**Hand-over after the visit: tabletop social robot with touchscreen**

The customer is an integrator that fits out the homes of older people living alone, one home at a time. They want a small robot that finds a person's face, turns to it, shows a mood with eyes and eyebrows, speaks, and takes answers on a touchscreen. They expect 20 a year. Each home gets its own sensors, so their fitters want to bolt things to the base without drilling and to repair it with hand tools.

- **Place:** it stands on a shelf area 200 mm wide and 170 mm deep. With the head moving, everything stays within 250 wide, 350 deep and 350 high.
- **Mass:** at most 1.3 kg without the adapter; a frail person moves it.
- **Picture:** at least 140 × 75 mm.
- **Movement:** the head turns 40° each way, in under a second from the middle, and nods 12° each way. Each eye moves by itself, 25° sideways and 12° up and down. Both eyebrows move.
- **Touch:** a 5 N finger anywhere on the screen must not tip it or slide it. A 5 N push at the eyebrows shouldn't tip it either.
- **Held head:** people will hold the head. The drives must survive that for as long as it lasts, even with the software hung. A carer must be able to stop all movement while the computer runs on.
- **Given:** their software runs on an x86 board, 88 × 70 mm, holes 81 × 63 mm apart, 5 V 6 W, about 60 °C in use. Its sensor sockets, along one long side, must stay reachable from the front.
- **Supply:** their 12 V 5 A adapter, plug 5.5 × 2.1 mm. No mains inside.
- **Surroundings:** dry rooms, 10 to 35 °C.
- **Cost:** €600 a robot for parts and bought units, and no budget for tooling.

The designer's answer:

### What a finger and a nudge ask for

Nothing here is heavy. The hard cases are 5 N on the glass, 5 N at the eyebrows of a light machine on a short base, and a head that somebody holds still while its motors push. The 1.3 kg limit works against the second case, because ballast is the easy cure for tipping.

### Screen in front, computer beneath, head behind

A 7 inch panel under 165 × 97 mm glass gives a picture of 154 × 86 mm. With the computer beside it, sockets to the front, the width is 165 + 88 = 253 mm, over the limit of 250. So the computer hangs upside down under the tray that carries the screen, with its sensor sockets facing forward.

The head stands behind the screen on two posts. Putting the neck straight above the posts, 27.5 mm further forward, would make the robot steadier. But the pan drive's mount is 42 mm across and the posts leave 39 mm between them, and the chin would swing within 5 mm of the camera's bracket, where the camera's lead comes out. The neck therefore stands 170 mm from the front, beyond the 150 mm base. The price appears in the check.

### A base that takes a bolt anywhere

A printed base would be cheap, but each new sensor would need a drilled hole. I use 15 × 15 mm slotted aluminium rail: two side rails of 150 mm, three cross rails of 145 mm and two posts of 96 mm, sawn to length. Ten identical laser-cut 2 mm plates go on with M3 screws and nuts in the slots: eight join the rails, and two reach out in front to carry the front of the screen stand. The rails cover 175 × 150 mm.

A 5 N push at the eyebrows, 206 mm above the rails, puts 1.03 N·m into the two plates behind the posts. Each is 40 mm wide at the joint: 1,030 / (2 × 40 × 2² / 6) = 19 MPa. If only the 15 mm behind each post worked, less its 3.4 mm hole, it would be 67 MPa; 5052-H32 yields at about 190.

Standing free, the robot tips backward at about 2.4 N there. Ballast against 5 N would take some 0.4 kg on the front rail and break the mass limit; bolted down through its slots, a frail person couldn't move it. So a 2 mm plate under the front rail has a keyhole for a 3 × 20 mm pan-head wood screw. The screw comes in the box, and the fitter drives it into the shelf until the plate just slides under its head. The robot is set down over the screw and pushed back 7 mm until it stops, and a push from the front only keeps it there. Drawn forward again, it lifts off.

### The screen stand

The glass leans 43° from level, its lower edge 74.5 mm above the table. It stands in a groove in the tray's front ledge and lies on two struts 52 mm apart. A finger at the glass's side edge, 82.5 mm from the middle, loads the near strut with 5 × 108.5 / 52 = 10.4 N and pulls at the far one with 5.4 N. On some 80 × 7 mm of tape that is 0.01 N/mm², where mounting tape briefly bears 0.1 and more; a clip also holds the top edge. The camera sits above the screen on the same struts, looking up 15°.

The tray is PETG, because PLA softens near the computer's 60 °C. The struts and most other prints are PLA.

### The bearing carries the head, the servo only turns it

A head on the servo's own shaft would put every nudge into that shaft's small bearing. A 6805 ball bearing takes it instead: 5 N × 112 mm = 0.56 N·m, or about 18 N across its 31 mm ball circle. The printed deck's seat is bored to 37.02 mm and the acetal hub's spigot is turned to 24.98 mm, since a print alone doesn't hold such fits. Each ring stands 0.4 mm out of its seat, so the screws really clamp it. The servo's horn floats in a slot of the hub and gives torque only.

The head, about 250 g, has an inertia near 0.0006 kg·m². Reaching 60°/s in 0.1 s takes about 6 N·mm; the metal-geared micro servo is rated at 60.

### A spring for the nod

The head's weight acts about 60 mm above the tilt axis. At 15° it pulls with 2.5 N × 60 × sin 15° = 39 N·mm. The servo could hold that, but it would work all day and the head would drop when the power goes. A tension spring behind the left cheek gives back about 29 N·mm at 15° forward and 43 at 15° back. I estimate at most 12 N·mm left for the servo.

Hard stops lie just outside the working ranges: 50° for 45° in pan, 17° for 15° in tilt.

### Eyes driven from the chin

A yaw servo on each eye's cradle would make the pitch drive swing 9 g and a lead. I put four micro servos in the chin block, two a side. Per eye, one bent 1.2 mm wire tips the cradle, and a second works a bell crank whose cross link turns the ball. The link runs parallel to the pitch axis, so pitch hardly disturbs yaw.

A light spring on each eyeball's tail takes up the play in both linkages. At an estimated 0.5 N on 18.5 mm it costs 9 N·mm of the 25 rated at the eye. The eyebrows sit directly on two more servos behind the forehead.

### Made without tools

One €5,000 mould would add €250 to each of the first year's 20 robots. So the head, with 2 mm walls, and the brackets are filament prints. The struts and the top clip are laid so that their load runs along the layers, and many small holes are drilled afterwards. Bushes, spring posts and standoffs are turned brass. Hobby micro servos serve the same cost aim; eight bus servos with feedback would take a large part of the €600.

Bought: computer, screen, camera, speaker, servos, horns, bearing, rod ends, wire collars, glass irises, power socket, rocker, connectors, feet and fasteners.

### Power, and a head held still

The adapter feeds one board with three 5 V converters, one for the computer and two for four servos each. The model has only the board's outline, headers and sockets yet; its circuits must still be drawn. With every servo stalled the load is 5 V × (5.3 + 2) A = 37 W; with losses and speaker I estimate 3.7 A at 12 V.

Each servo's current is measured and averaged. Above 0.29 A, which a stall reaches within 1.5 s, a circuit cuts both servo rails for about 20 s and then tries again, without software. A rocker at the rear cuts the servos alone.

The leads of the servos that move with the head hang in a slack loop behind the neck. A clamp across the posts keeps the neck from tugging at their plugs.

### Building and opening it

Plates slide onto the cross rails with their nuts started, then the side rails go on. Servo board, screen stand, posts and neck deck follow. The chin block drops over the tilt horn, the eye frame arrives with its eyes fitted, and shell and rear cover close round it. Then the screen goes on and the leads are plugged in.

To reach the computer, free the stand's leads and take off the camera bracket, two rear tray screws and two standoff nuts; the stand lifts off with the screen on it.

### Check against the brief

- **Shelf area:** met, the robot stands on 175 × 150 mm, or 165 mm deep with the keyhole plate, of 200 × 170. Two plates reach 32 mm out in front of the rails, 20 mm above the shelf.
- **Room with the head moving:** met, about 221 wide, 313 deep and 294 high, of 250, 350 and 350. The ears' rear corners, 111 mm from the pan axis with the head tilted back, decide the width and the reach to the rear.
- **Mass:** not shown yet. I estimate between 1.15 and 1.35 kg of the 1.3 allowed, depending on how densely the prints are filled; all parts and leads are to be added up, and the robot to be weighed. If it is too heavy, the thick prints must be filled less.
- **Picture:** met, 154 × 86 mm for 140 × 75.
- **Movement:** met. Pan ±45° for 40°, tilt ±15° for 12°, eyes ±30° and ±15° for 25° and 12°, eyebrows ±25°. 40° at 60°/s takes 0.8 s with the ramps.
- **Finger on the screen:** met by estimate. At the top edge 5 N tips with 3.4 × 141 − 3.7 × 89 = about 150 N·mm; the weight resists with about 540, or 500 with the head tilted back. Not sliding needs a friction of 0.24, which rubber feet give.
- **Push at the eyebrows:** met by estimate on the shelf's screw. With the head tilted back the push tips with 5 × 233 = 1,165 N·mm and the weight resists with about 500. The screw, 160 mm in front of the rear feet's edge, takes the rest: 665 / 160 = 4.2 N. Off the screw about 2.4 N tips the robot backward, less with the head tilted back, so every place where it is to stand needs a screw. Whether the customer accepts that is still to be asked.
- **Held head:** to be tested. It rests on the stall circuit; the small fuses in the servo leads guard only against shorts. Held just under 0.29 A, a servo takes 1.5 W without end; if that overheats it, the threshold must come down.
- **Movement switch:** met, the rocker cuts both servo rails and leaves the computer's alone.
- **Sensors and repair:** met. Nuts slide into the side rails from their open ends; for a cross rail, one side rail comes off first. Changing a chin servo takes new crimped collars on its wire.
- **Computer and its sockets:** met. The tray's bosses match the 81 × 63 mm holes, and the sockets face forward, 16 mm behind the tray's front edge.
- **Supply:** met by estimate, 3.7 of 5 A, no mains inside.
- **Warm rooms:** to be tested at 35 °C. The PLA struts stand on the warm tray; if they soften, they must be PETG too.
- **Cost:** not costed; every part must be priced against the €600 before release. Printing, stock rail, one shared plate and micro servos serve it.

design.py (build123d, millimetres) builds the pieces and their assembly, and ends with product, the parts list, where each made piece names the folder of its shop programs. Its other words: bodies: what moves as one, the first standing still; joins: how the copies of a body hold; joints: a tree, each at 0 in the pose drawn; stops: copies that meet at the end of a range; loops: pins that close a linkage; springs: their two ends; cables: drawn only; order: each copy with the way it comes from, and how far; show: about six seconds of the product at work; carries: the load of its use; yearly: how many are made in a year; spec: the ratings, loads, sizes and flows of such a product; drives: what moves each axis. Part 1 of 3:

FILE: design.py
"""Tabletop assistant robot: a slotted-rail frame, a touchscreen, and a printed head with eight servo axes."""
from functools import cache
from math import cos, radians, sin, tan

from build123d import *


X, Y, Z = Vector(1, 0, 0), Vector(0, 1, 0), Vector(0, 0, 1)
SIDES = (1, -1)  # right, then left, seen from the front
CUT, UPWARD = Mode.SUBTRACT, (Align.CENTER, Align.CENTER, Align.MIN)

# ---- Fasteners and fits
M3_CLEAR, M2_CLEAR, COUNTERBORE_D = 3.4, 2.2, 6.2
NUT_H, WASHER_H = 2.4, 0.5  # ISO 4032 M3, ISO 7089 M3
PILOT, PILOT_CLEAR = 2.3, 3.2  # for ST2.9 screws
SMALL_PILOT, SMALL_PILOT_DEPTH = 1.6, 7  # for 2 mm screws
TINY_PILOT = 1.3  # for 1.6 mm screws
PLAY = 0.2  # a side, round printed pieces
LEAD_IN = 0.4
GRIP = 0.04  # how much a socket squeezes its plug
PEG_D, PEG_FLAT = 7, 2.7  # the keyed pegs of the ears and the pan hub

# ---- Frame
RAIL, RAIL_BORE = 15, 2.5
SLOT_MOUTH, SLOT_LIP, SLOT_W, SLOT_H, SLOT_DEPTH = 3.4, 1.2, 5.8, 2.6, 5.1  # takes ISO 4032 M3 nuts
GROOVE_FROM, GROOVE_TO, GROOVE_DEPTH = 4.6, 6.7, 1.7
SIDE_LEN, CROSS_LEN, POST_LEN = 150, 145, 96
RAIL_LOW = 5
RAIL_MID, RAIL_TOP = RAIL_LOW + RAIL / 2, RAIL_LOW + RAIL
SIDE_X = (CROSS_LEN + RAIL) / 2
FRONT_Y, MIDDLE_Y, REAR_Y = RAIL / 2, 77.5, SIDE_LEN - RAIL / 2
POST_X = 27
PLATE_T, PLATE_A, PLATE_B, PLATE_R, PLATE_NOSE = 2, 14, 16, 4, 4  # hole pitches along the two legs
PANEL_W, PANEL_H, PANEL_SCREW_X = 38, 45, 10
JACK_AT, JACK_HOLE = (-9.5, 31), 8.2  # 5.5 x 2.1 socket with an M8 x 1 thread
ROCKER_AT, ROCKER_HOLE = (8.5, 31), (12.9, 19.2)  # 21 x 15 snap-in rocker
FOOT_D = 10
CATCH_W, CATCH_OUT = 34, 15
KEYHOLE_D, KEYHOLE_SLOT, KEYHOLE_Y = 7, 3.6, (-4, -10.8)  # for a 3 mm pan-head wood screw in the shelf: where it enters and where it holds
CLAMP_Z, CLAMP_H, CLAMP_T, CLAMP_CHANNEL, CLAMP_GAP = 68, 10, 6, 31, 0.8
STRAP_W, STRAP_T, STRAP_SCREW_X = 46, 4, 19
STANDOFF_AF, STANDOFF_LEN, STANDOFF_STUD, STANDOFF_TAP, STANDOFF_DRILL = 5, 45, 4.5, 6, 8
STUD_RELIEF_D, STUD_RELIEF = 2.3, 1
STANDOFF_X, STANDOFF_Y = 41, FRONT_Y - PLATE_B

# ---- Tray, screen and camera
TRAY_W, TRAY_FRONT, TRAY_REAR, TRAY_T, TRAY_FLOOR = 102, -13.5, 85, 6, 1.6  # on this floor the front screws' button heads stay 1 below the screen's edge
TRAY_Z = RAIL_TOP + PLATE_T + STANDOFF_LEN
TRAY_TOP = TRAY_Z + TRAY_T
STRUT_X, STRUT_T, STRUT_SINK, STRUT_FRONT, STRUT_SCREW_Y = 26, 7, 1, 3, (24, 46)
STANDOFFS = [(s * STANDOFF_X, STANDOFF_Y) for s in SIDES] + [(s * STRUT_X, MIDDLE_Y) for s in SIDES]
SCREEN_W, SCREEN_H, SCREEN_T, GLASS_T, SCREEN_LEAN = 165, 97, 4.5, 1.1, 43  # the stock narrow-bordered 7 inch panel, 164 x 97, under its glass
ACTIVE_W, ACTIVE_H, ACTIVE_AT = 154, 86, (-2, 50.5)
SCREEN = Pos(0, -11, 74.5) * Rot(SCREEN_LEAN, 0, 0)  # the middle of the glass's lower edge
CLIP_T, CLIP_LIP, CLIP_BODY, CLIP_SCREW = 2.5, 1.2, (15, 8), (SCREEN_H - 10, -SCREEN_T - 4.2)
CAMERA = Pos(0, 78.5, 154) * Rot(75, 0, 0)  # the lens axis on the bracket's face
CAMERA_W, CAMERA_UP, CAMERA_DOWN, CAMERA_GAP, CAMERA_HOLES = 32, 14, 20, 3.4, [(s * 14, -17) for s in SIDES]
BRACKET_W, BRACKET_TOP, BRACKET_LOW, BRACKET_T, BRACKET_REST = 60, -1, -47, 3, -20
BRACKET_SCREW, BRACKET_LUG = (-40, 4.5), 8.6
SPEAKER_W, SPEAKER_PITCH, SPEAKER_Y, SPEAKER_FLANGE, SPEAKER_HOLE, SPEAKER_BOSS = 40, 32, 50, 3, 35, 1.6
PCB_T = 1.6
COMPUTER_W, COMPUTER_D, COMPUTER_PITCH = 88, 70, (81, 63)
COMPUTER = Pos(0, 37, 56)  # the middle of its underside, where the parts hang
COMPUTER_DROP = TRAY_Z - COMPUTER.position.Z - PCB_T
USB_Y, POWER_Y, SIGNAL_X, AUDIO_X, PORT_Z = 20.5, 4, 12, -8, -3.5
FLEX_T, FLEX_SOCKET_Z, FLEX_GRIP, DISPLAY_FLEX_X, TOUCH_FLEX_X, FLEX_SLOT_Y = 0.3, 53.5, 3, 16.5, 33, -2.6

# ---- Servo board
BOARD = Pos(35, 60, 34)  # its front left corner
BOARD_OUTLINE = [(0, 0), (50, 0), (50, 62), (20, 87), (0, 87)]
BOARD_HOLES = [(45, 6), (45, 38), (4.5, MIDDLE_Y - BOARD.position.Y), (4.5, REAR_Y - BOARD.position.Y)]
SERVO_HEADERS = [(x, y) for y in (48, 57.5) for x in (22, 29, 36, 43)]  # the middle pin of each
SUPPLY_TERMINAL, SWITCH_TERMINAL, SPEAKER_TERMINAL = (5.5, 69), (5.5, 56), (34, 6)
BOARD_SOCKETS = {"computer": ((44, 16.5), 4), "bus": ((44, 29), 3), "audio": ((35, 16), 2)}  # JST XH: middle, ways; no plug fits another's socket

# ---- Micro servos: the shaft is +z, z = 0 is the back of the lugs, the long side is +x
SERVO_W, SERVO_NEAR, SERVO_FAR, SERVO_BACK, SERVO_CAP = FACE_CASE = 12.2, 5.9, 16.6, 15.9, 10.8  # SG90
NECK_W, NECK_NEAR, NECK_FAR, NECK_BACK, NECK_CAP = NECK_CASE = 12.4, 6.1, 16.7, 18.5, 9.9  # MG90S
SERVO_TOP, LEAD_UP = 6.8, 3.4  # LEAD_UP: from the case's bottom to its lead
LUG_T, LUG_OUT, LUG_HOLES = 2.5, 2.3, (-8.5, 19.2)
SPLINE_D, SPLINE_ROOT, SPLINE_TEETH, SPLINE_END, SPLINE_TAP = 4.8, 4.4, 20, 14, 5
HORN_FROM, HORN_TOP, HORN_T, HORN_HUB, HORN_TIP, HORN_WEB = 11.3, 15.9, 1.5, 7, 3.8, 0.9
HORN_HOLES, HORN_HOLE_D, HORN_SINK = (6.5, 8.5, 10.5, 12.5, 14.5), 1.3, 2

# ---- Neck; from here on sizes count from the point where pan and tilt cross
DECK_Z, DECK_T, DECK_LIP, DECK_REAR, DECK_CAP = -23.5, 10.5, 2, 23, 4  # DECK_CAP: what lies on the posts' tops
LEG_T, LEG_H, LEG_SCREW_Z = 7, 31, (-15, -26)
NECK_Y = 170
DECK_TOP = RAIL_TOP + POST_LEN + DECK_CAP
NECK = Pos(0, NECK_Y, DECK_TOP - DECK_Z)
RACE_BORE, RACE_D, RACE_W, INNER_RING_D, OUTER_RING_BORE, RACE_FIT = 25, 37, 7, 28.8, 29.3, 0.02  # ball bearing 6805, a slip fit in a bored seat and on a turned spigot
NIP = 0.4  # each ring stands so far out of its seat, so that the screws clamp it end to end
RACE_TOP, RACE_LOW = DECK_Z - DECK_LIP, DECK_Z - DECK_LIP - RACE_W
SEAT_D, SEAT_MOUTH, SPIGOT_D, SPIGOT_TOP = RACE_D + RACE_FIT, RACE_LOW + NIP, RACE_BORE - RACE_FIT, RACE_TOP - NIP
SHOULDER_D, HUB_FLANGE, HUB_PEG, HUB_SCREW_R = 28, 4.6, 2.7, 9
HUB_LOW = RACE_LOW - HUB_FLANGE
MOUNT_R, ROOM_R, ROOM_H, MOUNT_LOBE, MOUNT_SCREWS, MOUNT_PILOT_DEPTH = 21, 17, 7.5, 3.6, [(19, 13), (-19, 13), (0, -23)], 7
PAN_STOP, PAN_LUG, PAN_BLOCK, TILT_STOP = 50, 12, 28, 17  # degrees: where each axis stops, half the width of the pan lug, the width of a block
TABLE_Z, TABLE_HALF, TABLE_FLAT, PILLAR_T = DECK_Z + 1, 18, 10, 7
CHEEK_X, CHEEK_T, CHEEK_REAR, CHEEK_HEEL, CHEEK_SHOULDER, CHEEK_TOP, CHEEK_SCREW_Z = 21, 8, 7, 22.5, 19, 30, 25
CHEEK_OUT = CHEEK_X + CHEEK_T
TILT_SERVO_X = CHEEK_X + HORN_SINK - HORN_TOP
BUSH_D, BUSH_LEN, BUSH_FLANGE_D, BUSH_FLANGE_T, BUSH_CHAMFER, FLOAT = 4.95, 5.2, 7, 0.8, 0.3, 0.1
BEARING_D, BEARING_LEN = 5, BUSH_LEN - 2 * FLOAT  # the reamed hole and the hub that turn on a bush
# The tilt spring pulls the head upright as hard as its weight pulls it over: y and z of its two posts, and their bosses' height
HEAD_POST, YOKE_POST, POST_BOSS = (17, -8), (42.5, -17.5), 1
TILT_SPRING = {"wire": 0.6, "outer": 7, "active_coils": 12, "free_length": 20}  # hook to hook; the hooks are 5.8 inside, and pull 4.2 N with the head upright
SPRING_POST_D, SPRING_POST_LEN = 5.5, BUSH_LEN + BUSH_FLANGE_T  # a hook slips over the post's end and drops into its groove
SPRING_GROOVE_D, SPRING_GROOVE_W, SPRING_GROOVE_AT = 3.8, 1, 4.2

# ---- Chin
CHIN_FRONT, CHIN_REAR, CHIN_IN, CHIN_OUT, CHIN_LOW, CHIN_TOP = -26.5, -7.5, 11, 49, -13, 14.6
CHIN_SHAFT_X, UPPER_Z, LOWER_Z, HORN_DROOP = 35.4, 8.4, -3.9, 6
COLLAR_LOW, WEB_Y, WEB_T = 2, -21, 2.4
REBATE_X, REBATE_Y = 15, -12  # room for the tilt servo's corner

# ---- Head
HEAD_W, HEAD_R, HEAD_WALL, HEAD_FLOOR, FACE_Y, FACE_TOP, ROOF_SLOPE = 140, 25, 2, 15, -36, 72, 12
HEAD_REAR, SEAM_Y, LIP_LEN, LIP_T = 60, 26, 3, 1.4
OPENING_X, OPENING_Z, OPENING_D = 30, 59, 29
NOSE_HOLE_D, NOSE_HOLE_PITCH = 2, 8
PORT_AT, PORT_D, PORT_RIM_D, PORT_RIM_H = (8, 55), 22, 31, 1.5
WIRE_SLOT_W, WIRE_SLOT_X, WIRE_SLOT_TOP = 5.8, 21.4, 29
SHELL_POSTS = [(s * 46, z) for s in SIDES for z in (32, 81)]
COVER_SCREWS = [(s * 59, z) for s in SIDES for z in (26, 93)]
COVER_SEAT, COVER_NOTCH_Y = 3, 41
EAR = Pos(71.7, 44, 86) * Rot(0, 0, 8) * Rot(0, -7.5, 0)  # the right ear's inner face, on its peg
EAR_OUTLINE = [(-9, -19, 7), (10, -19, 7), (16, 19, 6), (-3, 62, 3), (-18.5, 37, 2)]  # y, z, corner radius
EAR_T, EAR_COLLAR = 4, 2.6
EAR_PEG, EAR_SCREW, EAR_BOSS, EAR_BOSS_W = 13, 12.2, 16.5, 12
BROW_X, BROW_Y, BROW_Z, BROW_T, BROW_HUB_D, BROW_SOCKET_D = 25.5, -37, 83, 3, 7, 4.6
BROW_OUTLINE = [(-15.8, -0.5), (-14.2, 3.5), (-10, 5.2), (0, 4.9), (15, 2.9), (26, 0.8), (29.5, 0.1), (31, -1.5),
                (29.5, -3), (26, -3.1), (15, -3.3), (0, -4.7), (-10, -6), (-14.2, -4.5)]
BROW_SERVO_Y = -10

# ---- Eyes
EYE_X, EYE_Y, EYE_Z, EYE_D, IRIS_D, PUPIL_D, IRIS_SEAT = 29, -22, 62, 21, 10.4, 4, 8.3
FRAME_T, FRAME_W, FRAME_TOP, NOSE_W = 3, 100, 91.5, 18.6
CRADLE_R, CRADLE_HEAD, CRADLE_CORNER, SHELF_DROP = 4.5, 6.5, 1, 12
CRADLE_X = NOSE_W / 2 + FLOAT
PITCH_STOP, YAW_STOP = 17, 34  # degrees
TONGUE_W, TONGUE_R, STEM_R, STOP_POST = 2.4, 5.6, 3.3, 2  # the eyeball's tongue swings between two posts on the shelf
RIB_Z = EYE_Z + (CRADLE_HEAD - CRADLE_CORNER) * sin(radians(PITCH_STOP)) + (CRADLE_R - CRADLE_CORNER) * cos(radians(PITCH_STOP)) + CRADLE_CORNER

# ---- Eye linkage
WIRE_D, WIRE_R = 1.2, 2.4
KEEPER_D, KEEPER_T, KEEPER_LAND, KEEPER_GAP = 2.8, 1.2, 1.8, 0.05
WIRE_OFF, WIRE_TAIL = KEEPER_T + WIRE_R, KEEPER_T + 0.4  # from a lever's faces to the wire's leg and to its end
PITCH_KNEES, YAW_KNEE = [(20.3, -36.3, 17), (19, -18.5, 39)], (-35.2, 18.2)  # the wires go round the upper servo and behind the shelf
LEVER_T, LEVER_R = 3, 2.3
PITCH_LEVER = (6.5, -11)  # y and z from the eye's middle
PITCH_HOLE_D, CRANK_HOLE_D = 1.3, 1.25
CRANK_X, CRANK_Z, CRANK_BOSS, CRANK_T, CRANK_PIN = 11, 40, 3, 3.6, 10
CRANK_BACK = -CRANK_BOSS - FLOAT
BALL_D, BALL_BORE, BALL_NECK, BALL_FOOT, BALL_HEAD = 4, 1.65, 2.4, 2.8, 2.2  # micro rod end, M1.6
RING_D, RING_W, SHANK_D, SHANK_END, SHANK_TAP, ROD_D, ROD_LEN = 5.6, 1.8, 2.8, 8.5, 5, 1.6, 10
EYE_BACK, TAIL_T, STUD_BOSS_R = 6, 4.5, 2.6
HOOK_T, HOOK_R, HOOK_HOLE, HOOK_OUT = 1.2, 1.8, 1.2, 6  # the lugs of an eye spring; HOOK_OUT: behind the tail's ball
FRAME_HOOK = Vector(50, -4, 43)
EYE_SPRING = {"wire": 0.2, "outer": 2.6, "active_coils": 48, "free_length": 14.5}


def horn_hole(z, radius):
    """A hole in the horn of a right chin servo."""
    return Vector(CHIN_SHAFT_X - radius * cos(radians(HORN_DROOP)), CHIN_FRONT - HORN_TOP + HORN_T / 2, z - radius * sin(radians(HORN_DROOP)))


# The middles of the right eye's four pins and two balls, and where its spring is hooked
PITCH_HORN, YAW_HORN = horn_hole(UPPER_Z, HORN_HOLES[-1]), horn_hole(LOWER_Z, HORN_HOLES[-2])
PITCH_PIN = Vector(CRADLE_X + BEARING_LEN - LEVER_T / 2, EYE_Y + PITCH_LEVER[0], EYE_Z + PITCH_LEVER[1])
CRANK_IN, CRANK_OUT = Vector(YAW_HORN.X, CRANK_BACK - CRANK_PIN / 2, CRANK_Z), Vector(CRANK_X, CRANK_BACK - CRANK_T - BALL_FOOT, EYE_Z)
TAIL_PIN = Vector(EYE_X, CRANK_OUT.Y, EYE_Z)
TAIL_HOOK = TAIL_PIN + Vector(0, HOOK_OUT, BALL_FOOT)
EYE, CRANK = Vector(EYE_X, EYE_Y, EYE_Z), Vector(CRANK_X, CRANK_BACK, CRANK_Z)


# ---------------------------------------------------------------- helpers
def level(z):
    return Plane.XY.offset(z)


def front(y):
    """A sketch plane for x and z; it extrudes forward."""
    return Plane.XZ.offset(-y)


def side(x):
    """A sketch plane for y and z; it extrudes to the right."""
    return Plane.YZ.offset(x)


def facing(at, out, along=None):
    """A place whose z points out of the work."""
    return Location(Plane(origin=at, x_dir=along, z_dir=out))


def point(place, x=0, y=0, z=0):
    return (place * Pos(x, y, z)).position


def sided(v, s):
    return Vector(s * v.X, v.Y, v.Z)


def span(u0, u1, v0, v1, r=0):
    """A rectangle between its sides."""
    with BuildSketch(mode=Mode.PRIVATE) as shape:
        with Locations(((u0 + u1) / 2, (v0 + v1) / 2)):
            Rectangle(abs(u1 - u0), abs(v1 - v0))
        if r:
            fillet(shape.vertices(), r)
    return shape.sketch


def rounded(corners):
    """A polygon of (u, v, corner radius)."""
    with BuildSketch(mode=Mode.PRIVATE) as shape:
        Polygon(*[c[:2] for c in corners], align=None)
        for u, v, r in corners:
            if r:
                fillet(shape.vertices().sort_by_distance((u, v, 0))[0], r)
    return shape.sketch


def lever(a, ra, b, rb):
    """The outline round two circles."""
    a, b = Vector(a), Vector(b)
    way = (b - a).normalized()
    lean = (ra - rb) / (b - a).length
    normals = [way * lean + Z.cross(way) * s * (1 - lean ** 2) ** 0.5 for s in SIDES]
    with BuildSketch(mode=Mode.PRIVATE) as shape:
        with BuildLine():
            for n in normals:
                Line(a + n * ra, b + n * rb)
            ThreePointArc(a + normals[0] * ra, a - way * ra, a + normals[1] * ra)
            ThreePointArc(b + normals[0] * rb, b + way * rb, b + normals[1] * rb)
        make_face()
    return shape.sketch


def sector(inner, outer, start, end):
    """Part of a ring, between two angles."""
    arcs = [[Vector(r, 0).rotate(Axis.Z, a) for a in (start, (start + end) / 2, end)] for r in (inner, outer)]
    with BuildSketch(mode=Mode.PRIVATE) as shape:
        with BuildLine():
            for arc in arcs:
                ThreePointArc(*arc)
            for k in (0, -1):
                Line(arcs[0][k], arcs[1][k])
        make_face()
    return shape.sketch


def keyed_peg(play=0):
    """Round, with a flat that clocks it."""
    with BuildSketch(mode=Mode.PRIVATE) as peg:
        Circle(PEG_D / 2 + play)
        add(span(-PEG_D, -PEG_FLAT, -PEG_D, PEG_D), mode=CUT)
    return peg.sketch


def holes(table, tip=0):
    """Cuts flat-bottomed holes (mouth, direction, diameter, depth) in the part that is being built."""
    for at, way, d, depth in table:
        with Locations(facing(at, way)):
            Cylinder(d / 2, depth, align=UPWARD, mode=CUT)
            if tip:
                with Locations((0, 0, depth)):
                    Cone(d / 2, 0, tip * d, align=UPWARD, mode=CUT)


def drill(table):
    """The same, ending in the point of a 118 degree drill."""
    holes(table, 0.3)


def mirrored(part):
    with BuildPart() as other:
        add(part)
        mirror(about=Plane.YZ, mode=Mode.REPLACE)
    return other.part


def horn_outline(play=0):
    return lever((0, 0), HORN_HUB / 2 + play, (HORN_HOLES[-1], 0), HORN_TIP / 2 + play)


def lug_pilots(servo, z=0, way=-1):
    """The two holes for a servo's lug screws."""
    return [(point(servo, x, 0, z), Plane(servo).z_dir * way, SMALL_PILOT, SMALL_PILOT_DEPTH) for x in LUG_HOLES]


# Where the servos stand, from the neck's middle
PAN_SERVO = facing((0, 0, HUB_LOW + HORN_SINK - HORN_TOP), Z, X)
TILT_SERVO = facing((TILT_SERVO_X, 0, 0), X, Y)
CHIN_SERVOS = [facing((s * CHIN_SHAFT_X, CHIN_FRONT, z), -Y, X * -s) for s in SIDES for z in (UPPER_Z, LOWER_Z)]
BROW_SERVOS = [facing((s * BROW_X, BROW_SERVO_Y, BROW_Z), -Y, X * -s) for s in SIDES]


# ---------------------------------------------------------------- frame
def rail_outline():
    """The 15 x 15 profile: a nut slot in each face, and a groove on either side of it."""
    half, mouth, wide = RAIL / 2, SLOT_MOUTH / 2, SLOT_W / 2
    eighth = [(mouth - 0.1, half - SLOT_DEPTH), (wide, half - SLOT_LIP - SLOT_H), (wide, half - SLOT_LIP), (mouth, half - SLOT_LIP), (mouth, half),
              (GROOVE_FROM, half), (GROOVE_FROM, half - GROOVE_DEPTH), (GROOVE_TO - GROOVE_DEPTH, half - GROOVE_DEPTH), (GROOVE_TO, half)]
    quarter = eighth + [(half, half)] + [(v, u) for u, v in reversed(eighth)]
    return [(u * c + v * s, v * c - u * s) for c, s in ((1, 0), (0, 1), (-1, 0), (0, -1)) for u, v in quarter]


def rail(length):
    with BuildPart() as part:
        with BuildSketch():
            Polygon(*reversed(rail_outline()), align=None)
            Circle(RAIL_BORE / 2, mode=CUT)
        extrude(amount=length / 2, both=True)
    return part.part


def make_side_rail():
    return rail(SIDE_LEN)


def make_cross_rail():
    return rail(CROSS_LEN)


def make_post():
    return rail(POST_LEN)


def make_joining_plate():
    edge, end_a, end_b = -RAIL / 2, 2 * PLATE_A + RAIL / 2, 2 * PLATE_B + RAIL / 2
    with BuildPart() as plate:
        with BuildSketch():
            add(rounded([(u, v, PLATE_R) for u, v in ((edge, edge), (end_a, edge), (end_a, PLATE_NOSE), (PLATE_NOSE, end_b), (edge, end_b))]))
            with Locations([(a * PLATE_A, b * PLATE_B) for a in range(3) for b in range(3 - a)]):
                Circle(M3_CLEAR / 2, mode=CUT)
        extrude(amount=PLATE_T)
    return plate.part


def make_power_panel():
    with BuildPart() as panel:
        with BuildSketch():
            add(span(-PANEL_W / 2, PANEL_W / 2, 0, PANEL_H, 2))
            with Locations([(s * PANEL_SCREW_X, RAIL / 2) for s in SIDES]):
                Circle(M3_CLEAR / 2, mode=CUT)
            with Locations(JACK_AT):
                Circle(JACK_HOLE / 2, mode=CUT)
            with Locations(ROCKER_AT):
                Rectangle(*ROCKER_HOLE, mode=CUT)
        extrude(amount=PLATE_T)
    return panel.part


def make_shelf_catch():
    """Its keyhole slides under the head of a screw in the shelf when the robot is pushed back, and holds the front rail down."""
    enter, hold = [(0, y) for y in KEYHOLE_Y]
    with BuildPart() as catch:
        with BuildSketch():
            add(span(-CATCH_W / 2, CATCH_W / 2, -CATCH_OUT, RAIL, PLATE_R))
            with Locations([(s * PANEL_SCREW_X, FRONT_Y) for s in SIDES]):
                Circle(M3_CLEAR / 2, mode=CUT)
            with Locations(enter):
                Circle(KEYHOLE_D / 2, mode=CUT)
            add(lever(enter, KEYHOLE_SLOT / 2, hold, KEYHOLE_SLOT / 2), mode=CUT)
        extrude(amount=PLATE_T)
    return catch.part


def make_standoff():
    """M3 stud below, M3 tapped hole above."""
    with BuildPart() as standoff:
        with BuildSketch():
            RegularPolygon(STANDOFF_AF / 2, 6, major_radius=False)
        extrude(amount=STANDOFF_LEN)
        with BuildSketch(Plane.XZ):
            Polygon((0, 0), (0, -STANDOFF_STUD), (1.5 - LEAD_IN, -STANDOFF_STUD), (1.5, LEAD_IN - STANDOFF_STUD), (1.5, -STUD_RELIEF),
                    (STUD_RELIEF_D / 2, -STUD_RELIEF), (STUD_RELIEF_D / 2, 0), align=None)
        revolve(axis=Axis.Z)
        holes([((0, 0, STANDOFF_LEN), -Z, 3, STANDOFF_TAP)])
        drill([((0, 0, STANDOFF_LEN), -Z, 2.5, STANDOFF_DRILL)])
    return standoff.part


def make_lead_clamp():
    """A bar across the posts; the strap squeezes the servo leads against it, so that the neck can't tug at their plugs."""
    with BuildPart() as bar:
        with BuildSketch():
            add(span(-POST_X - RAIL / 2, POST_X + RAIL / 2, -CLAMP_H / 2, CLAMP_H / 2, 2))
        extrude(amount=CLAMP_T)
        chamfer(bar.edges().group_by(Axis.Z)[0], LEAD_IN)
        chamfer(bar.edges().group_by(Axis.Z)[-1], 1)
        holes([((s * x, 0, 0), Z, d, CLAMP_T) for s in SIDES for x, d in ((POST_X, M3_CLEAR), (STRAP_SCREW_X, PILOT))])
    return bar.part


def make_lead_strap():
    with BuildPart() as strap:
        with BuildSketch():
            add(span(-STRAP_W / 2, STRAP_W / 2, -CLAMP_H / 2, CLAMP_H / 2, 2))
        extrude(amount=STRAP_T)
        chamfer(strap.edges().group_by(Axis.Z)[0], LEAD_IN)
        chamfer(strap.edges().group_by(Axis.Z)[-1], 1)
        with BuildSketch(level(STRAP_T)):
            Rectangle(CLAMP_CHANNEL, CLAMP_H)
        extrude(amount=-CLAMP_GAP, mode=CUT)
        holes([((s * STRAP_SCREW_X, 0, 0), Z, PILOT_CLEAR, STRAP_T) for s in SIDES])
    return strap.part


def make_servo_board():
    with BuildPart() as board:
        with BuildSketch():
            Polygon(*BOARD_OUTLINE, align=None)
            with Locations(BOARD_HOLES):
                Circle(PILOT_CLEAR / 2, mode=CUT)
        extrude(amount=PCB_T)
    return board.part


# ---------------------------------------------------------------- screen stand
def beside(place, y, z, base):
    """A point of the screen or the camera as seen from the side, its height counted from base."""
    p = point(place, 0, y, z)
    return p.Y, p.Z - base


STRUT_REAR = CAMERA.position.Y - (CAMERA.position.Z - TRAY_TOP + STRUT_SINK) / tan(radians(CAMERA.orientation.X))
COMPUTER_SCREWS = [(s * COMPUTER_PITCH[0] / 2, COMPUTER.position.Y + t * COMPUTER_PITCH[1] / 2) for s in SIDES for t in SIDES]
SPEAKER_SCREWS = [(s * SPEAKER_PITCH / 2, SPEAKER_Y + t * SPEAKER_PITCH / 2) for s in SIDES for t in SIDES]

TRAY_PADS = (0, 0, PLATE_T, PLATE_T)  # over the rear standoffs, which have no plate under them
TRAY_DRILLED = ([((x, y, -pad), Z, M3_CLEAR, TRAY_FLOOR) for (x, y), pad in zip(STANDOFFS, TRAY_PADS)]
                + [((s * STRUT_X, y, 0), Z, PILOT_CLEAR, TRAY_T - STRUT_SINK) for s in SIDES for y in STRUT_SCREW_Y])


def make_tray():
    """Its front edge is the ledge."""
    with BuildPart() as tray:
        with BuildSketch():
            add(span(-TRAY_W / 2, TRAY_W / 2, TRAY_FRONT, TRAY_REAR, 1.5))
            add(span(-17, 17, 8, 24, 4), mode=CUT)  # air for the computer
            for s in SIDES:
                add(span(s * 34, s * 46, 14, 60, 4), mode=CUT)
            with Locations((0, SPEAKER_Y)):
                Circle(SPEAKER_HOLE / 2, mode=CUT)
            with Locations((DISPLAY_FLEX_X, FLEX_SLOT_Y)):
                SlotOverall(17, 2.4, mode=CUT)
            with Locations(tuple(point(BOARD, *BOARD_HOLES[2]))[:2]):  # lets a driver through to the servo board
                Circle(3.5, mode=CUT)
        extrude(amount=TRAY_T)
        chamfer(tray.faces().sort_by(Axis.Z)[-1].outer_wire().edges(), LEAD_IN)
        with BuildSketch():  # bosses for the computer
            with Locations(COMPUTER_SCREWS):
                Circle(3.5)
        extrude(amount=-COMPUTER_DROP)
        with BuildSketch():  # bosses that hide the points of the speaker's screws
            with Locations(SPEAKER_SCREWS):
                Circle(3.5)
        extrude(amount=-SPEAKER_BOSS)
        with BuildSketch():  # pads
            with Locations(STANDOFFS[2:]):
                Circle(5)
        extrude(amount=-PLATE_T)
        with BuildSketch(level(TRAY_T)):  # seats for the struts
            for s in SIDES:
                add(span(s * STRUT_X - STRUT_T / 2 - PLAY, s * STRUT_X + STRUT_T / 2 + PLAY, STRUT_FRONT - PLAY, STRUT_REAR + 2 * PLAY))
        extrude(amount=-STRUT_SINK, mode=CUT)
        with BuildSketch(side(0)):  # the groove in which the screen stands
            Polygon(*[beside(SCREEN, y, z, TRAY_Z) for y, z in ((0, 0), (0, -SCREEN_T), (SCREEN_T, -SCREEN_T))], align=None)
        extrude(amount=TRAY_W / 2, both=True, mode=CUT)
        holes([((x, y, TRAY_T), -Z, COUNTERBORE_D, TRAY_T + pad - TRAY_FLOOR) for (x, y), pad in zip(STANDOFFS, TRAY_PADS)])
        holes([((x, y, -COMPUTER_DROP), Z, PILOT, 9) for x, y in COMPUTER_SCREWS])
        holes([((x, y, -SPEAKER_BOSS), Z, PILOT, TRAY_T + SPEAKER_BOSS) for x, y in SPEAKER_SCREWS])
        drill(TRAY_DRILLED)
    return tray.part


def make_screen_strut():
    """Only the tab over the screen's top edge shows."""
    slope = tan(radians(SCREEN_LEAN))
    foot = beside(SCREEN, 0, -SCREEN_T, TRAY_TOP)
    shoulder = beside(CAMERA, BRACKET_REST, 0, TRAY_TOP)
    tab = [(SCREEN_H + CLIP_T, -SCREEN_T - 3, 1), (SCREEN_H + CLIP_T, 0, 1), (SCREEN_H + PLAY, 0, 0.5), (SCREEN_H + PLAY, -SCREEN_T, 0)]
    with BuildPart() as strut:
        with BuildSketch(side(0)):
            add(rounded([(STRUT_FRONT, -STRUT_SINK, 0), (STRUT_REAR, -STRUT_SINK, 0), (*shoulder, 1), *[(*beside(SCREEN, y, z, TRAY_TOP), r) for y, z, r in tab],
                         (STRUT_FRONT, foot[1] + (STRUT_FRONT - foot[0]) * slope, 1)]))
            add(rounded([(14, 10, 2), (49, 10, 3), (59.5, 53, 4)]), mode=CUT)
        extrude(amount=STRUT_T / 2, both=True)
        holes([((0, y, -STRUT_SINK), Z, PILOT, 9) for y in STRUT_SCREW_Y])
        holes([((-STRUT_T / 2, *beside(place, *at, TRAY_TOP)), X, PILOT_CLEAR, STRUT_T) for place, at in ((SCREEN, CLIP_SCREW), (CAMERA, BRACKET_SCREW))])
    return strut.part


def make_top_clip():
    """Hooks over the screen's top edge between the struts."""
    half, back = STRUT_X - STRUT_T / 2, -SCREEN_T - PLAY
    length, depth = CLIP_BODY
    with BuildPart() as clip:
        with BuildSketch(side(0)):
            add(rounded([(SCREEN_H - CLIP_LIP, 1.2, 0), (SCREEN_H + CLIP_T, 1.2, 0.8), (SCREEN_H + CLIP_T, back - 2, 1), (SCREEN_H - 4, back - depth, 1),
                         (SCREEN_H - length, back - depth, 1), (SCREEN_H - length, back, 0.8),
                         (SCREEN_H + PLAY, back, 0), (SCREEN_H + PLAY, 0, 0), (SCREEN_H - CLIP_LIP, 0, 0)]))
        extrude(amount=half, both=True)
        holes([((s * half, *CLIP_SCREW), X * -s, PILOT, 7.5) for s in SIDES])
    return clip.part


BRACKET_DRILLED = [((x, y, CAMERA_GAP), -Z, SMALL_PILOT, CAMERA_GAP + BRACKET_T) for x, y in CAMERA_HOLES]


def make_camera_bracket():
    """Rests on the struts' backs; two screws from the sides release it with the camera."""
    half, (screw_y, _) = STRUT_X - STRUT_T / 2, BRACKET_SCREW
    with BuildPart() as bracket:
        with BuildSketch():
            add(span(-BRACKET_W / 2, BRACKET_W / 2, BRACKET_LOW, BRACKET_TOP, 1))
            add(span(-7, 7, -15, -5, 2), mode=CUT)  # the camera's lead passes here
        extrude(amount=-BRACKET_T)
        with BuildSketch():  # lugs between the struts
            for s in SIDES:
                add(span(s * (half - BRACKET_LUG), s * half, screw_y - 5, screw_y + 5))
        extrude(amount=BRACKET_LUG)
        chamfer(bracket.edges().group_by(Axis.Z)[-1], 2 * LEAD_IN)
        holes([((s * half, *BRACKET_SCREW), X * -s, PILOT, 7.5) for s in SIDES])
        with BuildSketch():  # two bosses and two rests for the camera
            with Locations(CAMERA_HOLES + [(s * 12, BRACKET_TOP - 4) for s in SIDES]):
                Circle(2.8)
        extrude(amount=CAMERA_GAP)
        drill(BRACKET_DRILLED)
    return bracket.part


# ---------------------------------------------------------------- neck
LEG_Y = SIDE_LEN - NECK_Y
MOUNT_LOW, STOP_TOP = PAN_SERVO.position.Z + LUG_T, RACE_LOW - 0.5
HUB_SCREWS = [tuple(Vector(HUB_SCREW_R, 0).rotate(Axis.Z, a))[:2] for a in (0, 120, 240)]
IDLER_FLOAT = 2 * PLAY  # on either side of the left cheek, since the horn places the head
IDLER_X, IDLER_HUB = IDLER_FLOAT - CHEEK_X, BUSH_LEN - 2 * IDLER_FLOAT
SPRING_POSTS = [Vector(-CHEEK_OUT - POST_BOSS, *at) for at in (YOKE_POST, HEAD_POST)]


def table_roof(y):
    """The height of the turntable's sloping top, on which the chin block lies flat at either stop."""
    return CHIN_LOW / cos(radians(TILT_STOP)) - abs(y) * tan(radians(TILT_STOP))


TABLE_TOP = table_roof(TABLE_FLAT)
MOUNT_DRILLED = lug_pilots(PAN_SERVO, LUG_T, 1)
YOKE_DRILLED = (lug_pilots(TILT_SERVO) + [(at, X, SMALL_PILOT, SMALL_PILOT_DEPTH) for at in ((IDLER_X, 0, 0), SPRING_POSTS[0])]
                + [((x, y, RACE_TOP), Z, PILOT, TABLE_TOP - RACE_TOP) for x, y in HUB_SCREWS])


def mount_outline(play=0):
    with BuildSketch(mode=Mode.PRIVATE) as outline:
        Circle(MOUNT_R + play)
        with Locations(MOUNT_SCREWS + [(LUG_HOLES[1], 0)]):
            Circle(MOUNT_LOBE + play)
    return outline.sketch


def make_neck_deck():
    """Rests on the posts' tops, stands out behind them and houses the pan bearing."""
    outer, inner, low = POST_X + RAIL / 2, POST_X - RAIL / 2, DECK_Z - DECK_T
    with BuildPart() as deck:
        with BuildSketch(level(DECK_Z)):
            add(span(PLAY - inner, inner - PLAY, LEG_Y - RAIL, LEG_Y))
            add(rounded([(-outer, LEG_Y, 0), (outer, LEG_Y, 0), (outer, LEG_Y + LEG_T, 0),
                         (DECK_REAR, DECK_REAR, 12), (-DECK_REAR, DECK_REAR, 12), (-outer, LEG_Y + LEG_T, 0)]))
        extrude(amount=-DECK_T)
        with BuildSketch(level(DECK_Z)):  # cap: it sets the deck's height and bears the head, and the turntable swings over it
            add(span(-outer, outer, LEG_Y - RAIL, LEG_Y))
        extrude(amount=-DECK_CAP)
        with BuildSketch(front(LEG_Y)):  # a leg down each post
            for s in SIDES:
                add(span(s * inner, s * outer, DECK_Z - LEG_H, low))
        extrude(amount=-LEG_T)
        with BuildSketch(level(low)):  # recess that places the servo mount, which bears on the ring and not on this floor
            add(mount_outline(PLAY))
        extrude(amount=SEAT_MOUTH - low, mode=CUT)
        seat = SEAT_D / 2
        with BuildSketch(Plane.XZ):  # seat and lip for the outer ring
            Polygon((0, SEAT_MOUTH), (seat + LEAD_IN, SEAT_MOUTH), (seat, SEAT_MOUTH + LEAD_IN), (seat, RACE_TOP), (ROOM_R, RACE_TOP), (ROOM_R, DECK_Z), (0, DECK_Z), align=None)
        revolve(axis=Axis.Z, mode=CUT)
        holes([((s * POST_X, LEG_Y, DECK_Z + z), Y, M3_CLEAR, LEG_T) for s in SIDES for z in LEG_SCREW_Z])
        holes([((x, y, SEAT_MOUTH), Z, PILOT, MOUNT_PILOT_DEPTH) for x, y in MOUNT_SCREWS])
    return deck.part


def make_servo_mount():
    """Clamps the bearing's outer ring from below, holds the pan servo, and carries the two pan stops."""
    window = span(-NECK_NEAR - PLAY, NECK_FAR + PLAY, -NECK_W / 2 - PLAY, NECK_W / 2 + PLAY)
    with BuildPart() as mount:
        with BuildSketch(level(MOUNT_LOW)):
            add(mount_outline())
            add(window, mode=CUT)
        extrude(amount=RACE_LOW - MOUNT_LOW)
        with BuildSketch(level(RACE_LOW)):  # room for the hub and the horn
            Circle(ROOM_R)
        extrude(amount=-ROOM_H, mode=CUT)
        with BuildSketch(level(STOP_TOP)):  # stop blocks
            add(sector(SHOULDER_D / 2 + 2 * PLAY, ROOM_R + 1, PAN_STOP + PAN_LUG, PAN_STOP + PAN_LUG + PAN_BLOCK))
            mirror(about=Plane.XZ)
        extrude(amount=RACE_LOW - ROOM_H - STOP_TOP)
        holes([((x, y, MOUNT_LOW), Z, PILOT_CLEAR, RACE_LOW - MOUNT_LOW) for x, y in MOUNT_SCREWS])
        drill(MOUNT_DRILLED)
    return mount.part


HUB_LUG_R, HUB_LUG_ROOT = ROOM_R - 2 * PLAY, SHOULDER_D / 2 + PLAY
HUB_RELIEFS = [tuple(Vector(HUB_LUG_ROOT, s * PILOT_CLEAR / 2).rotate(Axis.Z, s * PAN_LUG))[:2] for s in SIDES]  # they clear the lug's corners for the stop blocks
HUB_SLOT_R, HUB_SLOT_TIP_R, HUB_SLOT_DEPTH = HORN_HUB / 2 + 2 * PLAY, HORN_TIP / 2 + FLOAT / 2, HORN_SINK + 1


def make_pan_hub():
    """Three screws draw it and the yoke onto the bearing's inner ring. The horn floats in its slot, so that the servo gives torque only."""
    spigot, top = SPIGOT_D / 2, SPIGOT_TOP
    with BuildPart() as hub:
        with BuildSketch(Plane.XZ):
            Polygon((0, HUB_LOW), (SHOULDER_D / 2, HUB_LOW), (SHOULDER_D / 2, RACE_LOW), (spigot, RACE_LOW),
                    (spigot, top - LEAD_IN), (spigot - LEAD_IN, top), (0, top), align=None)
        revolve(axis=Axis.Z)
        with BuildSketch(level(top)):  # peg
            Circle(PEG_D / 2)
        extrude(amount=HUB_PEG)
        chamfer(hub.edges().group_by(Axis.Z)[-1], LEAD_IN)
        with BuildSketch(level(top)):  # its flat
            add(span(-PEG_D, -PEG_FLAT, -PEG_D, PEG_D))
        extrude(amount=HUB_PEG, mode=CUT)
        with BuildSketch(level(HUB_LOW)):  # stop lug
            add(sector(spigot, HUB_LUG_R, -PAN_LUG, PAN_LUG))
        extrude(amount=STOP_TOP - HUB_LOW)
        with BuildSketch(level(HUB_LOW)):  # slot, which fits the horn at its tip only
            add(lever((0, 0), HUB_SLOT_R, (-HORN_HOLES[-1], 0), HUB_SLOT_TIP_R))
        extrude(amount=HUB_SLOT_DEPTH, mode=CUT)
        holes([((x, y, HUB_LOW), Z, PILOT_CLEAR, top - HUB_LOW) for x, y in HUB_SCREWS + HUB_RELIEFS])
    return hub.part


def post_boss():
    """The boss under a post of the tilt spring."""
    Cone(BUSH_FLANGE_D / 2 + POST_BOSS, BUSH_FLANGE_D / 2, POST_BOSS, align=UPWARD)


def make_neck_yoke():
    """A turntable whose slopes are the tilt stops, with a saddle for the tilt servo, a post for the idler bush and a tail for the spring."""
    near, far, (tail_y, tail_z) = LUG_HOLES[0] - 3, LUG_HOLES[1] + 3, YOKE_POST
    tail_r = tail_z - TABLE_Z
    with BuildPart() as yoke:
        with BuildSketch(side(0)):
            Polygon((-TABLE_HALF, TABLE_Z), (TABLE_HALF, TABLE_Z), *[(y, table_roof(y)) for y in (TABLE_HALF, TABLE_FLAT, -TABLE_FLAT, -TABLE_HALF)], align=None)
        extrude(amount=CHEEK_OUT, both=True)
        with BuildSketch(level(TABLE_Z)):  # shoulder on the inner ring
            Circle(SHOULDER_D / 2)
        extrude(amount=RACE_TOP - TABLE_Z)
        with BuildSketch(side(TILT_SERVO_X)):  # saddle
            add(span(near, far, TABLE_Z, NECK_W / 2))
            add(span(-NECK_NEAR - PLAY, NECK_FAR + PLAY, -NECK_W / 2 - PLAY, NECK_W / 2), mode=CUT)
        extrude(amount=-PILLAR_T)
        with BuildSketch(side(IDLER_X)):  # idler post
            add(rounded([(-2.8, TABLE_Z, 0), (8, TABLE_Z, 0), (4, 0, 0), (-2.8, 0, 0)]))
            Circle(4)
        extrude(amount=PILLAR_T)
        with BuildSketch(side(-CHEEK_OUT)):  # tail
            add(rounded([(TABLE_HALF, TABLE_Z, 0), (tail_y + tail_r, TABLE_Z, 0), (tail_y + tail_r, tail_z + tail_r, 3), (tail_y - tail_r, tail_z + tail_r, 2),
                         (TABLE_HALF, table_roof(TABLE_HALF), 0)]))
        extrude(amount=CHEEK_T)
        with Locations(facing(SPRING_POSTS[0] + X * POST_BOSS, -X)):
            post_boss()
        with BuildSketch(level(RACE_TOP)):  # socket for the hub's peg
            add(keyed_peg(PLAY))
        extrude(amount=HUB_PEG + PLAY, mode=CUT)
        drill(YOKE_DRILLED)
    return yoke.part


def spring_tube(spring, length):
    with BuildPart() as tube:
        with BuildSketch():
            Circle(spring["outer"] / 2)
            Circle(spring["outer"] / 2 - spring["wire"], mode=CUT)
        extrude(amount=length)
    return tube.part


# Each hook of the tilt spring bears on the far side of a post's groove; lengths count to the middle of the wire there
TILT_WAY = (SPRING_POSTS[1] - SPRING_POSTS[0]).normalized()
TILT_HOOKS = [at - X * SPRING_GROOVE_AT - TILT_WAY * s * (SPRING_GROOVE_D + TILT_SPRING["wire"]) / 2 for at, s in zip(SPRING_POSTS, SIDES)]
TILT_SPRING_LEN, EYE_SPRING_LEN = round((TILT_HOOKS[1] - TILT_HOOKS[0]).length, 1), round((TAIL_HOOK - FRAME_HOOK).length, 1)


def make_tilt_spring():
    eye = (SPRING_GROOVE_D + TILT_SPRING["wire"]) / 2
    with BuildPart() as spring:
        add(spring_tube(TILT_SPRING, TILT_SPRING_LEN))
        with BuildSketch(Plane.XZ):  # the hooks' eyes, through which the posts pass
            with Locations((0, eye), (0, TILT_SPRING_LEN - eye)):
                Circle(SPRING_POST_D / 2)
        extrude(amount=TILT_SPRING["outer"], both=True, mode=CUT)
    return spring.part


def make_eye_spring():
    """Draws the eyeball's tail outward and down, and so keeps both linkages and both servos' gears on one flank."""
    return spring_tube(EYE_SPRING, EYE_SPRING_LEN)


def make_spring_post():
    """A screw clamps it end to end; its groove keeps the tilt spring's coils clear of the cheek and the yoke."""
    with BuildPart() as post:
        Cylinder(SPRING_POST_D / 2, SPRING_POST_LEN, align=UPWARD)
        chamfer(post.edges().group_by(Axis.Z)[-1], BUSH_CHAMFER)
        with BuildSketch(level(SPRING_GROOVE_AT)):
            Circle(SPRING_POST_D / 2)
            Circle(SPRING_GROOVE_D / 2, mode=CUT)
        extrude(amount=SPRING_GROOVE_W / 2, both=True, mode=CUT)
        holes([((0, 0, 0), Z, M2_CLEAR, SPRING_POST_LEN)])
    return post.part


def make_pivot_bush():
    """A screw clamps it end to end; the hub turns on it under the flange."""
    with BuildPart() as bush:
        with BuildSketch(Plane.XZ):
            Polygon((M2_CLEAR / 2, 0), (BUSH_D / 2 - BUSH_CHAMFER, 0), (BUSH_D / 2, BUSH_CHAMFER), (BUSH_D / 2, BUSH_LEN), (BUSH_FLANGE_D / 2, BUSH_LEN),
                    (BUSH_FLANGE_D / 2, BUSH_LEN + BUSH_FLANGE_T), (M2_CLEAR / 2, BUSH_LEN + BUSH_FLANGE_T), align=None)
        revolve(axis=Axis.Z)
    return bush.part


# ---------------------------------------------------------------- head
CHEEK_SCREWS = [(s * (CHEEK_X + CHEEK_T / 2), CHEEK_SCREW_Z) for s in SIDES]
CHIN_DRILLED = ([hole for servo in CHIN_SERVOS for hole in lug_pilots(servo)]
                + [((-CHEEK_X - IDLER_HUB, 0, 0), X, BEARING_D, IDLER_HUB), (SPRING_POSTS[1], X, SMALL_PILOT, SMALL_PILOT_DEPTH)])


def make_chin_block():
    """Two servo holders joined by a round collar."""
    inner, outer, floor = CHIN_SHAFT_X - SERVO_FAR - PLAY, CHIN_SHAFT_X + SERVO_NEAR + PLAY, LOWER_Z - SERVO_W / 2 - PLAY
    hub = HORN_HUB / 2 + PLAY
    with BuildPart() as chin:
        with BuildSketch(front(CHIN_REAR)):  # holder
            add(rounded([(CHIN_IN, CHIN_LOW, 0), (CHIN_OUT, CHIN_LOW, 3), (CHIN_OUT, CHIN_TOP, 0), (CHIN_IN, CHIN_TOP, 0)]))
        extrude(amount=CHIN_REAR - CHIN_FRONT)
        with BuildSketch(level(floor)):  # pocket for two servos and the way out for their leads, both open to the top
            add(span(inner, outer, CHIN_FRONT, CHIN_FRONT + SERVO_BACK + 2 * PLAY))
            add(span(outer - 4, CHIN_OUT - 1.8, CHIN_FRONT + 9.5, CHIN_REAR))
            Polygon((inner - LEAD_IN, CHIN_FRONT), (outer + LEAD_IN, CHIN_FRONT), (outer, CHIN_FRONT + LEAD_IN), (inner, CHIN_FRONT + LEAD_IN), align=None)
        extrude(amount=CHIN_TOP - floor, mode=CUT)
        with BuildSketch(level(CHIN_LOW)):
            add(span(CHIN_IN, REBATE_X, REBATE_Y, CHIN_REAR))
        extrude(amount=CHIN_TOP - CHIN_LOW, mode=CUT)
        with BuildSketch(side(CHEEK_X)):  # cheek, with a heel for the rear stop, and a shoulder and a lug for the eye frame
            add(rounded([(CHIN_REAR, CHIN_LOW, 0), (CHEEK_HEEL, CHIN_LOW, 1), (CHEEK_HEEL, -3, 2), (CHEEK_REAR, 3, 2), (CHEEK_REAR, CHEEK_SHOULDER, 1),
                         (0, CHEEK_SHOULDER, 0), (0, CHEEK_TOP, 1), (CHIN_REAR, CHEEK_TOP, 1)]))
        extrude(amount=CHEEK_T)
        mirror(about=Plane.YZ)
        with BuildSketch(front(WEB_Y)):  # web between the holders
            add(span(-CHIN_IN, CHIN_IN, CHIN_LOW, CHIN_TOP))
        extrude(amount=-WEB_T)
        with BuildPart():  # collar
            with BuildSketch(Plane.XZ):
                Polygon((0, COLLAR_LOW - 6), (-WEB_Y - 1, COLLAR_LOW - 6), (-CHIN_FRONT - PLAY, COLLAR_LOW),
                        (-CHIN_FRONT - PLAY, CHIN_TOP), (0, CHIN_TOP), align=None)
            revolve(axis=Axis.Z)
            with BuildSketch(front(WEB_Y)):
                add(span(-CHIN_IN, CHIN_IN, CHIN_LOW, CHIN_TOP))
            extrude(amount=WEB_Y - CHIN_FRONT, mode=Mode.INTERSECT)
        with Locations(facing(SPRING_POSTS[1] + X * POST_BOSS, -X)):
            post_boss()
        with BuildSketch(side(CHEEK_X)):  # the tilt horn slides up into this slot
            add(horn_outline(PLAY), rotation=90)
            Polygon((-hub - LEAD_IN, CHIN_LOW), (hub + LEAD_IN, CHIN_LOW), (hub + 0.05, 0), (-hub - 0.05, 0), align=None)
        extrude(amount=HORN_SINK, mode=CUT)
        holes([((s * (CHEEK_X + left), 0, 0), X * s, BUSH_FLANGE_D + 1, CHEEK_T - left) for s, left in zip(SIDES, (BEARING_LEN, IDLER_HUB))])
        holes([((CHEEK_X, 0, 0), X, M2_CLEAR, CHEEK_T)])
        holes([((x, 0, z), -Y, PILOT, -CHIN_REAR) for x, z in CHEEK_SCREWS])
        drill(CHIN_DRILLED)
    return chin.part


FRAME_DRILLED = ([hole for servo in BROW_SERVOS for hole in lug_pilots(servo)]
                 + [((s * CRANK_X, -CRANK_BOSS, CRANK_Z), Y, SMALL_PILOT, CRANK_BOSS + FRAME_T) for s in SIDES]
                 + [((s * NOSE_W / 2, EYE_Y, EYE_Z), X * -s, SMALL_PILOT, SMALL_PILOT_DEPTH) for s in SIDES]
                 + [(sided(FRAME_HOOK, s), -Z, HOOK_HOLE, HOOK_T) for s in SIDES])

def make_eye_frame():
    """A bulkhead that carries the brow servos, the bell cranks, the nose for the cradles, and the shell."""
    seat_low, seat_end = 2 * BROW_Z - FRAME_TOP, BROW_X - LUG_HOLES[0] + 3.5
    with BuildPart() as frame:
        with BuildSketch(front(FRAME_T)):
            add(span(-FRAME_W / 2, FRAME_W / 2, CHEEK_SHOULDER, FRAME_TOP, 10))
            add(span(-15, 15, 24, 34, 3), mode=CUT)
            for s in SIDES:
                add(span(s * 18, s * 43, 39, 69, 5), mode=CUT)
            with Locations(SHELL_POSTS + CHEEK_SCREWS):
                Circle(PILOT_CLEAR / 2, mode=CUT)
        extrude(amount=FRAME_T)
        with BuildSketch(front(0)):  # seat for the brow servos
            add(span(-seat_end, seat_end, seat_low, FRAME_TOP))
        extrude(amount=-BROW_SERVO_Y)
        with BuildSketch(front(0)):
            with Locations([(s * CRANK_X, CRANK_Z) for s in SIDES]):
                Circle(4)
        extrude(amount=CRANK_BOSS)
        with BuildSketch(side(0)):  # nose
            add(rounded([(0, EYE_Z + 6, 0), (0, seat_low, 0), (EYE_Y + 2, seat_low, 0), (EYE_Y - CRADLE_R, EYE_Z + 6, 2), (EYE_Y - CRADLE_R, EYE_Z - CRADLE_R, 3),
                         (EYE_Y + 1.5, EYE_Z - CRADLE_R, 2), (BROW_SERVO_Y, EYE_Z + 6, 0)]))
        extrude(amount=NOSE_W / 2, both=True)
        with BuildSketch(level(RIB_Z)):  # rib on which the cradles stop
            add(span(-CRADLE_X - BEARING_LEN, CRADLE_X + BEARING_LEN, EYE_Y - CRADLE_HEAD, 0))
        extrude(amount=2.4)
        with BuildSketch(level(FRAME_HOOK.Z)):  # lugs for the eye springs
            for s in SIDES:
                add(lever((s * (FRAME_W / 2 - FRAME_T), 0), HOOK_R + 1, (s * FRAME_HOOK.X, FRAME_HOOK.Y), HOOK_R))
        extrude(amount=-HOOK_T)
        outer = BROW_X + SERVO_NEAR + PLAY
        with BuildSketch(level(FRAME_TOP)):  # pockets for the servos, and a bevel for each lead, both open to the top
            for s in SIDES:
                add(rounded([(s * x, y, 0) for x, y in ((BROW_X - SERVO_FAR - PLAY, BROW_SERVO_Y), (outer, BROW_SERVO_Y), (outer, -1), (outer + FRAME_T + 1, FRAME_T),
                                                        (BROW_X - SERVO_FAR - PLAY, FRAME_T))][::s]))
        extrude(amount=BROW_Z - SERVO_W / 2 - PLAY - FRAME_TOP, mode=CUT)
        drill(FRAME_DRILLED)
    return frame.part


SHELF_LOW = -SHELF_DROP - BEARING_LEN
LEVER_X = CRADLE_X + BEARING_LEN - EYE_X
CRADLE_DRILLED = [((CRADLE_X - EYE_X, 0, 0), X, BEARING_D, BEARING_LEN), ((0, 0, SHELF_LOW), Z, BEARING_D, BEARING_LEN),
                  ((LEVER_X, *PITCH_LEVER), -X, PITCH_HOLE_D, LEVER_T)]


def make_right_cradle():
    """Tips about the eye's middle and carries the ball on its shelf; only the shelf shows."""
    cheek, (pin_y, pin_z), neck = CRADLE_X - EYE_X, PITCH_LEVER, CRADLE_HEAD - CRADLE_R
    with BuildPart() as cradle:
        with BuildSketch(side(cheek)):  # cheek; the corners of its head meet the frame's rib
            half = [(CRADLE_R, SHELF_LOW, 0), (CRADLE_R, 0, 0), (CRADLE_HEAD, neck, 0), (CRADLE_HEAD, CRADLE_R, CRADLE_CORNER)]
            add(rounded(half + [(-y, z, r) for y, z, r in reversed(half)]))
        extrude(amount=BEARING_LEN)
        with BuildSketch(level(SHELF_LOW)):  # shelf, cut back behind for the wire
            add(span(cheek, 0, -CRADLE_R, 0))
            add(rounded([(-CRADLE_HEAD, -CRADLE_R, 0), (CRADLE_HEAD, -CRADLE_R, 2), (CRADLE_HEAD, CRADLE_R, 2), (-CRADLE_HEAD, CRADLE_R, 2)]))
        extrude(amount=BEARING_LEN)
        with BuildSketch(level(-SHELF_DROP)):  # posts that stop the eyeball's tongue
            add(span(TONGUE_W / 2, TONGUE_W / 2 + STOP_POST, TONGUE_R - STOP_POST, TONGUE_R).rotate(Axis.Z, -YAW_STOP))
            mirror(about=Plane.YZ)
        extrude(amount=STOP_POST - FLOAT)
        with BuildSketch(side(LEVER_X)):  # lever for the pitch wire
            reach = pin_y + LEVER_R
            add(rounded([(CRADLE_R, SHELF_LOW, 0), (reach, SHELF_LOW + reach - CRADLE_R, 1), (reach, pin_z + LEVER_R, 2), (CRADLE_R, pin_z + LEVER_R + 1, 0)]))
        extrude(amount=-LEVER_T)
        drill(CRADLE_DRILLED)
    return cradle.part


def make_left_cradle():
    return mirrored(make_right_cradle())


STEM_LOW = FLOAT - SHELF_DROP
EYEBALL_DRILLED = [((0, 0, STEM_LOW), Z, SMALL_PILOT, SMALL_PILOT_DEPTH), (TAIL_PIN - EYE + Z * BALL_FOOT, Z, TINY_PILOT, TAIL_T), (TAIL_HOOK - EYE, Z, HOOK_HOLE, HOOK_T)]


def make_eyeball():
    tail, hook = (0, TAIL_PIN.Y - EYE_Y), (0, TAIL_HOOK.Y - EYE_Y)
    with BuildPart() as ball:
        Sphere(EYE_D / 2, rotation=(90, 0, 0))
        split(bisect_by=front(EYE_BACK))  # flat at the back for the cross link
        with BuildSketch(level(STEM_LOW)):  # stem, with the tongue that meets the stops
            Circle(STEM_R)
            add(span(-TONGUE_W / 2, TONGUE_W / 2, 0, TONGUE_R))
        extrude(amount=4)
        with BuildSketch(level(BALL_FOOT)):  # tail
            add(lever((0, EYE_BACK - 3), 3.5, tail, STUD_BOSS_R))
        extrude(amount=TAIL_T)
        with BuildSketch(level(BALL_FOOT)):  # lug for the spring
            add(lever(tail, STUD_BOSS_R - 0.4, hook, HOOK_R))
        extrude(amount=HOOK_T)
        holes([((0, -IRIS_SEAT, 0), -Y, IRIS_D + 2 * PLAY, EYE_D / 2)])
        drill(EYEBALL_DRILLED)
    return ball.part


CRANK_INPUT, CRANK_OUTPUT = (CRANK_IN.X - CRANK_X, 0), (0, EYE_Z - CRANK_Z)
CRANK_DRILLED = [((x, 0, z), -Y, d, depth) for (x, z), d, depth in (
    ((0, 0), BEARING_D, BEARING_LEN), (CRANK_INPUT, CRANK_HOLE_D, CRANK_PIN), (CRANK_OUTPUT, TINY_PILOT, CRANK_T))]


def make_right_crank():
    with BuildPart() as crank:
        with BuildSketch(front(0)):
            for end in (CRANK_INPUT, CRANK_OUTPUT):
                add(lever((0, 0), 3.8, end, STUD_BOSS_R))
        extrude(amount=CRANK_T)
        with BuildSketch(front(0)):  # hub
            Circle(4)
        extrude(amount=BEARING_LEN)
        with BuildSketch(front(0)):  # a long boss keeps the yaw wire's pin square
            with Locations(CRANK_INPUT):
                Circle(LEVER_R)
        extrude(amount=CRANK_PIN)
        drill(CRANK_DRILLED)
    return crank.part


def make_left_crank():
    return mirrored(make_right_crank())


def pitch_wire_path():
    """From the upper horn to the cradle, a plain pin at each end; counted from the horn's hole."""
    corners = [PITCH_HORN - Y * (HORN_T / 2 + WIRE_TAIL), PITCH_HORN + Y * (HORN_T / 2 + WIRE_OFF), *map(Vector, PITCH_KNEES),
               PITCH_PIN + X * (LEVER_T / 2 + WIRE_OFF), PITCH_PIN - X * (LEVER_T / 2 + WIRE_TAIL)]
    return [corner - PITCH_HORN for corner in corners]


def yaw_wire_path():
    """From the lower horn, round the edge of the upper servo, to the bell crank; it lies in one plane."""
    knee = Vector(YAW_HORN.X, *YAW_KNEE)
    corners = [YAW_HORN - Y * (HORN_T / 2 + WIRE_TAIL), Vector(knee.X, knee.Y, YAW_HORN.Z), knee,
               CRANK_IN - Y * (CRANK_PIN / 2 + WIRE_OFF), CRANK_IN + Y * (CRANK_PIN / 2 + WIRE_TAIL)]
    return [corner - YAW_HORN for corner in corners]


def wire(corners):
    with BuildPart() as part:
        with BuildLine():
            FilletPolyline(*corners, radius=WIRE_R)
        with BuildSketch(Plane(origin=corners[0], z_dir=corners[1] - corners[0])):
            Circle(WIRE_D / 2)
        sweep()
    return part.part


def make_right_pitch_wire():
    return wire(pitch_wire_path())


def make_left_pitch_wire():
    return mirrored(make_right_pitch_wire())


def make_yaw_wire():
    return wire(yaw_wire_path())
